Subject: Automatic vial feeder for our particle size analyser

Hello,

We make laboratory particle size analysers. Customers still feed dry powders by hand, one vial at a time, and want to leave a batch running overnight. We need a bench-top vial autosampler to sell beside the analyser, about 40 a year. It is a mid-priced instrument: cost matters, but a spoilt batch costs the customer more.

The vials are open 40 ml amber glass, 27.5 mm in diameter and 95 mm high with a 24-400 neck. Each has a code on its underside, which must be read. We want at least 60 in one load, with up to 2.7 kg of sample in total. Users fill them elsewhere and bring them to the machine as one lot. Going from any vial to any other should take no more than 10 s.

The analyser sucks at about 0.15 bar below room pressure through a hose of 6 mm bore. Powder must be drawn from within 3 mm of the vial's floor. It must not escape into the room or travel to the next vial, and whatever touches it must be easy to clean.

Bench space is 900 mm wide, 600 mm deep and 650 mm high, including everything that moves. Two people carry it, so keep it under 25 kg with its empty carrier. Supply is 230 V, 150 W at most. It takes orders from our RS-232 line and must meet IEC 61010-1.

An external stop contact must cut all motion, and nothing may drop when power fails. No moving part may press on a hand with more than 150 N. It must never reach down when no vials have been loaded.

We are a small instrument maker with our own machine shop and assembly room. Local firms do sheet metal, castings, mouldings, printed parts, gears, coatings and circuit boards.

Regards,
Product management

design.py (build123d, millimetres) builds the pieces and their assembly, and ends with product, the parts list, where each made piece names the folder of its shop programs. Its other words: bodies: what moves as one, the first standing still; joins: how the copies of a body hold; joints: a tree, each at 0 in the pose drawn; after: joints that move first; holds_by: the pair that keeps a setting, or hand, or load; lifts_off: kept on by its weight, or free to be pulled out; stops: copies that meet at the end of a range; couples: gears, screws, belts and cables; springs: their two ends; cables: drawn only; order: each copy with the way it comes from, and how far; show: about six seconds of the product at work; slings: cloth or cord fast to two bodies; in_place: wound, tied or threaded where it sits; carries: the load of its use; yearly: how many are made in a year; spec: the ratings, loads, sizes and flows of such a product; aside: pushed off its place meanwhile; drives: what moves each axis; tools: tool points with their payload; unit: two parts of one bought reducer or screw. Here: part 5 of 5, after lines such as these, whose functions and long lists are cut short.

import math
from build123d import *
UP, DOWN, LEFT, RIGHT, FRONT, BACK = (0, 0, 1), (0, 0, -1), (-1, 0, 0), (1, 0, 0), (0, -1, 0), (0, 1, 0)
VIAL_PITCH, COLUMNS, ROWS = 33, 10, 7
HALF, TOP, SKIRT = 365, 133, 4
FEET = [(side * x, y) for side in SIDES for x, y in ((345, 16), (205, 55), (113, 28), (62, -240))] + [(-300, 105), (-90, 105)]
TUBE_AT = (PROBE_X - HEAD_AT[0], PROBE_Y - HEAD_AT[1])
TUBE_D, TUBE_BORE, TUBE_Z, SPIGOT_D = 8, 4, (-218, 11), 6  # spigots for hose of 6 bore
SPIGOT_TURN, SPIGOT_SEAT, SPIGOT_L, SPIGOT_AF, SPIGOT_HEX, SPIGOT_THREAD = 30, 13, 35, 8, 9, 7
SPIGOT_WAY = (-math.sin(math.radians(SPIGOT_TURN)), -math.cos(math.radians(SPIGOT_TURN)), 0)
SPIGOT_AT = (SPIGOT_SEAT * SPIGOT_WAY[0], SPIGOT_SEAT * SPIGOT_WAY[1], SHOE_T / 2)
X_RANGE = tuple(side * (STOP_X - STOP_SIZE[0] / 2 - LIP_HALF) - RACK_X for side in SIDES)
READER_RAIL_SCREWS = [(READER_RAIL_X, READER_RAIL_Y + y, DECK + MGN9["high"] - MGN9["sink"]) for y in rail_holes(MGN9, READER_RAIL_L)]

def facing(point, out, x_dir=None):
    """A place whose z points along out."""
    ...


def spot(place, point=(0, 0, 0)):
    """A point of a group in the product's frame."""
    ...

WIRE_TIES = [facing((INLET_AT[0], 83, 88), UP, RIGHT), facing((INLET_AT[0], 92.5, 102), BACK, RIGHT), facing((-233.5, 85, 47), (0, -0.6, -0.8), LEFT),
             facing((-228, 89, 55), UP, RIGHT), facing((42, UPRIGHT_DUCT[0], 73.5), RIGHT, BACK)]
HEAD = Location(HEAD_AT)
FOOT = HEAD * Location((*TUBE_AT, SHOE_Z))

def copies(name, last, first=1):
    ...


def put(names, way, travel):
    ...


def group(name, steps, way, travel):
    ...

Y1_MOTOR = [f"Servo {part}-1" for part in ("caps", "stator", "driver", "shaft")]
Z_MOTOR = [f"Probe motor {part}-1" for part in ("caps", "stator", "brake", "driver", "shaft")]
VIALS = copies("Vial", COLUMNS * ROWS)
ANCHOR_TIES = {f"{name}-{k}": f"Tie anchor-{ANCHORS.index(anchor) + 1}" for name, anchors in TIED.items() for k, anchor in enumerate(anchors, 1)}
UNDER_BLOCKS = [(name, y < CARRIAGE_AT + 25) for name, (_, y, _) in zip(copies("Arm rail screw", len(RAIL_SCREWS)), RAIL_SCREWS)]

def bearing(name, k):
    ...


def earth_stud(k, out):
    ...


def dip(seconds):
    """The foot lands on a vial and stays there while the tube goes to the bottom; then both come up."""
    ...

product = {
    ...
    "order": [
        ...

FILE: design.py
        put(copies("Reader rail screw", len(READER_RAIL_SCREWS), 3), UP, 15),
        *group("reader motor", [{"put": ["Motor angle-1"]}, put("Reader motor caps-1, Reader motor stator-1, Reader motor shaft-1", RIGHT, 25), put(copies("Reader motor screw", 4), LEFT, 10),
                                put("Reader pulley-1", LEFT, 20), put("Reader pulley screw-1", UP, 10)], UP, 40),
        *group("reader idler", [{"put": ["Idler angle-1"]}, put("Idler sleeve-1, Idler wheel-1", RIGHT, 15), put("Idler screw-1", RIGHT, 25), put("Idler nut-1", LEFT, 10),
                                put("Reader sensor-1", LEFT, 20), put("Sensor nut-1", LEFT, 16)], FRONT, 20),
        put(copies("Angle screw", 4), UP, 15),
        *group("sled", [{"put": ["Reader sled-1"]}, put("Camera-1", UP, 25), put(copies("Camera screw", 2), DOWN, 12), put("Mirror-1", UP, 20)], UP, 30),
        put(copies("Sled screw", 4), UP, 15), {"put": ["Reader belt-1"], "in_place": "wound"},
        {"put": ["Belt clamp-1"], "path": [[0, 0, 1], [-25, 0, 0], [0, 0, 20]]}, put(copies("Clamp screw", 2), UP, 15),
        put("Camera clip-1", UP, 10), put("Camera clip screw-1", UP, 15),
        {"group": "reader cover", "steps": [{"put": ["Reader cover-1"]}, put("Window-1", DOWN, 45)]}, {"put": ["@reader cover"], "path": [[0, 0, 7.5], [0, -10, 0], [0, 0, 40]]},
        put(copies("Cover screw", 2), LEFT, 12), put(copies("Cover screw", 4, 3), RIGHT, 12),
        *group("column", [{"put": ["Column-1"]}, {"put": ["Column socket-2"], "path": [[0, -11, 0], [0, 0, 125]]}, {"put": ["Column socket-1"], "path": [[11, 0, 0], [0, 0, 90]]},
                          put("Column socket nut-1", LEFT, 10), put("Column socket nut-2", BACK, 10)], UP, 145),
        put(copies("Column screw", 3), RIGHT, 15), put(copies("Column set screw", 3), LEFT, 10),
        *group("rear panel", [{"put": ["Rear panel-1"]}, *earth_stud(1, BACK), put("Power supply-1", FRONT, 10), put(copies("Supply screw", 4), BACK, 10), put("Mains inlet-1", BACK, 35),
                              put(copies("Inlet screw", 2), BACK, 10), put("Stop socket-1, Host socket-1", FRONT, 15), put(copies("Socket nut", 2), BACK, 10)], BACK, 40),
        put(copies("Rear screw", 3), BACK, 12),
        *group("sensor box", [{"put": ["Sensor box-1"]}, put("Rack sensor-1", DOWN, 15), put(copies("Rack sensor screw", 2), DOWN, 20), put("Sensor shelf-1", BACK, 15),
                              put(copies("Sensor box screw", 3), UP, 15), put(copies("Sensor box back screw", 2), BACK, 20)], UP, 40),
        put(copies("Shelf screw", 2), FRONT, 15),
        *group("arm", [
            {"put": ["Arm plate-1"]}, put(copies("Bearing block dowel", 2) + copies("Channel dowel", 2), UP, 15), put(copies("Arm dowel", 2), DOWN, 15),
            put("Column cap-1", DOWN, 15), put(copies("Arm screw", 4), DOWN, 45),
            put("Arm channel-1", UP, 20), put(copies("Channel screw", 6), UP, 30), put(copies("Bumper", 2), BACK, 10), put(copies("End block dowel", 2), FRONT, 10),
            put("Arm rail-1, Arm rail block-1", UP, 20), put("Arm rail-2, Arm rail block-2", UP, 20),
            {**put([name for name, hidden in UNDER_BLOCKS if hidden], UP, 20), "aside": {name: [0, 60, 0] for name in copies("Arm rail block", 2)}},
            put([name for name, hidden in UNDER_BLOCKS if not hidden], UP, 20),
            *group("screw drive", [
                {"group": "screw", "steps": [{"put": ["Ball screw-1", "Ball nut-1"]}, put("Carriage-1", BACK, 330), put("Probe sensor-1", LEFT, 55), put("Probe sensor screw-1", UP, 8),
                                             put(bearing("Screw", 3), FRONT, 10)]},
                {"put": ["Bearing block-1"]}, put(bearing("Screw", 2), FRONT, 14), put(bearing("Screw", 1), FRONT, 8), put("Bearing retainer-1", FRONT, 10),
                put(copies("Retainer screw", 2), FRONT, 30), put(copies("Bumper", 4, 3), FRONT, 10), put(["@screw"], FRONT, 50), put("Lock nut-1", BACK, 25)], UP, 40),
            put(copies("Bearing block screw", 2), UP, 40), put(copies("Carriage screw", 8), UP, 20), put(copies("Adapter dowel", 2), BACK, 10),
            *group("arm motor", [{"put": ["Motor adapter-1"]}, put(Y1_MOTOR, BACK, 22), put(copies("Arm motor screw", 4), FRONT, 8), put("Coupling-1", FRONT, 25)], BACK, 25),
            put(copies("Adapter screw", 2), UP, 30),
            put("End block-1", FRONT, 12), put(copies("End block screw", 4), FRONT, 22),
            put("Front bellows-1, Rear bellows-1", UP, 15), put(copies("Saddle dowel", 2), UP, 12), put("Carriage lid-1", UP, 12), put(copies("Lid screw", 2), UP, 12),
            *group("tray", [{"put": ["Cable tray-1"]}, put(copies("Tray clip", 2), UP, 25), put(copies("Tray clip screw", 2), UP, 30), put(copies("Tray clip nut", 2), DOWN, 10)], LEFT, 10),
            put(copies("Tray screw", 3), LEFT, 20)], UP, 45),
        put(copies("Column cap screw", 2), RIGHT, 15), put(copies("Column set screw", 5, 4), LEFT, 10),
        *group("home bracket", [{"put": ["Home bracket-1"]}, put("Home sensor-1", FRONT, 15), put("Sensor nut-2", FRONT, 10)], RIGHT, 15), put("Home bracket screw-1", RIGHT, 20),
        *group("head", [
            {"put": ["Head-1"]}, put("Rod bush-1, Rod bush-3", DOWN, 12), put("Rod bush-2, Rod bush-4", UP, 12), put(copies("Head dowel", 2), BACK, 10),
            put("Saddle-1", BACK, 30), put(copies("Head screw", 2), BACK, 25), put("Head clip-1", LEFT, 10), put("Head clip screw-1", LEFT, 15),
            *group("rods", [{"put": ["Round rack-1", "Guide rod-1"]}, put("Buffer ring-1", UP, 20), put("Buffer clip-1", FRONT, 16),
                            put("Bridge-1", UP, 10), put(copies("Bridge screw", 2), UP, 20)], UP, 90),
            *group("probe motor", [{"put": Z_MOTOR}, put("Pinion-1", FRONT, 18), put("Pinion screw-1", RIGHT, 8)], BACK, 60),
            put(copies("Probe motor screw", 4), FRONT, 25), *group("cap", [{"put": ["Pinion cap-1"]}, put("Cap ring-1", BACK, 5)], FRONT, 10),
            *group("lower bar", [{"put": ["Lower bar-1"]}, put("Home magnet-1", BACK, 5), put("Home magnet-2", LEFT, 5)], DOWN, 28)], UP, 50),
        put(copies("Saddle screw", 2), UP, 28),
        *group("probe", [
            {"put": ["Probe holder-1"]}, put("Foot bush-1", DOWN, 15), put("Holder dowel-1", BACK, 10),
            put("Suction tube-1", DOWN, 40), put("Tube screw-1", LEFT, 22),  # it sets the tip's height
            *group("foot", [{"put": ["Foot-1"]}, put("Guide bush-1", UP, 25), put("Foot rod-1", UP, 20),
                            *group("wiper", [{"put": ["Wiper sleeve-1"]}, put("Wiper ring-1", DOWN, 5)], DOWN, 12), put("Air spigot-1", SPIGOT_WAY, 18), put("Gasket-1", DOWN, 5)], DOWN, 35),
            put("Foot spring-1", UP, 205), put("Spring plug-1", UP, 30), put("Foot pin-1", BACK, 25)], FRONT, 90),
        put(copies("Holder screw", 2), FRONT, 32),
        put("Cable plug-1, Cable plug ring-1", LEFT, 15), put("Cable plug-2, Cable plug ring-2", BACK, 15),
        {"put": [*copies("Cable tie", 2), *ANCHOR_TIES, *copies("Wire tie", len(WIRE_TIES))], "in_place": "tied"},
        # The hoods go on last, when every lead is plugged in
        {"group": "right hood", "steps": [{"put": ["Right hood-1"]}, put("Grommet-1", LEFT, 10)]}, {"put": ["@right hood"], "path": [[60, 0, 0], [0, 0, 135]]},
        {"group": "left hood", "steps": [{"put": ["Left hood-1"]}, *earth_stud(2, LEFT)]}, {"put": ["@left hood"], "path": [[-45, 0, 0], [0, 0, 135]]},
        put(copies("Hood screw", 3) + copies("Lip screw", 3), BACK, 12),
        put(copies("Hood screw", 5, 4), RIGHT, 12), put(copies("Hood screw", 7, 6), LEFT, 12),
        put(copies("Rubber foot", len(FEET)), DOWN, 8),
        {"group": "rack", "steps": [{"put": ["Vial rack-1"]}, put("Hook shim-1", BACK, 10), put("Rack hook-1", BACK, 10), put(copies("Hook screw", 5), BACK, 15), put(VIALS, UP, 60)]},
        {"put": ["@rack"], "path": [[X_RANGE[1] - 0.5, 0, 0], [0, 0, 20], [0, -40, 0], [330, 0, 0]]},
    ],
    "show": [*dip(0.8), {"move": {"X": 4 * VIAL_PITCH, "Y1": 6 * VIAL_PITCH, "Y2": 6 * VIAL_PITCH}, "seconds": 1.6}, *dip(0.8),
             {"move": {"X": -4 * VIAL_PITCH, "Y1": 0, "Y2": 0}, "seconds": 1.6}],
    "spec": {
        "grams": 20000, "size": [2 * HALF, 480, 565], "volts": 230, "watts": 150,
        "mates": [["Motor adapter-1", "NEMA 17"], ["Head-1", "NEMA 17"], ["Motor bracket-1", "NEMA 23"]],
        # The analyser only sucks, at about 0.15 bar below the room's pressure, which draws the foot on to the vial; no air is blown in
        "flows": [{"of": "air", "bar": 0.15, "in": spot(HEAD, (*TUBE_AT, TUBE_Z[0] + 1)), "out": spot(HEAD, (*TUBE_AT, TUBE_Z[1] - 1)), "bore": 3.5},
                  {"of": "air", "bar": 0.15, "in": spot(FOOT * facing(SPIGOT_AT, SPIGOT_WAY), (0, 0, SPIGOT_L - 1)), "out": spot(FOOT, (6, 0, 1)), "bore": 1.2}],
    },
}
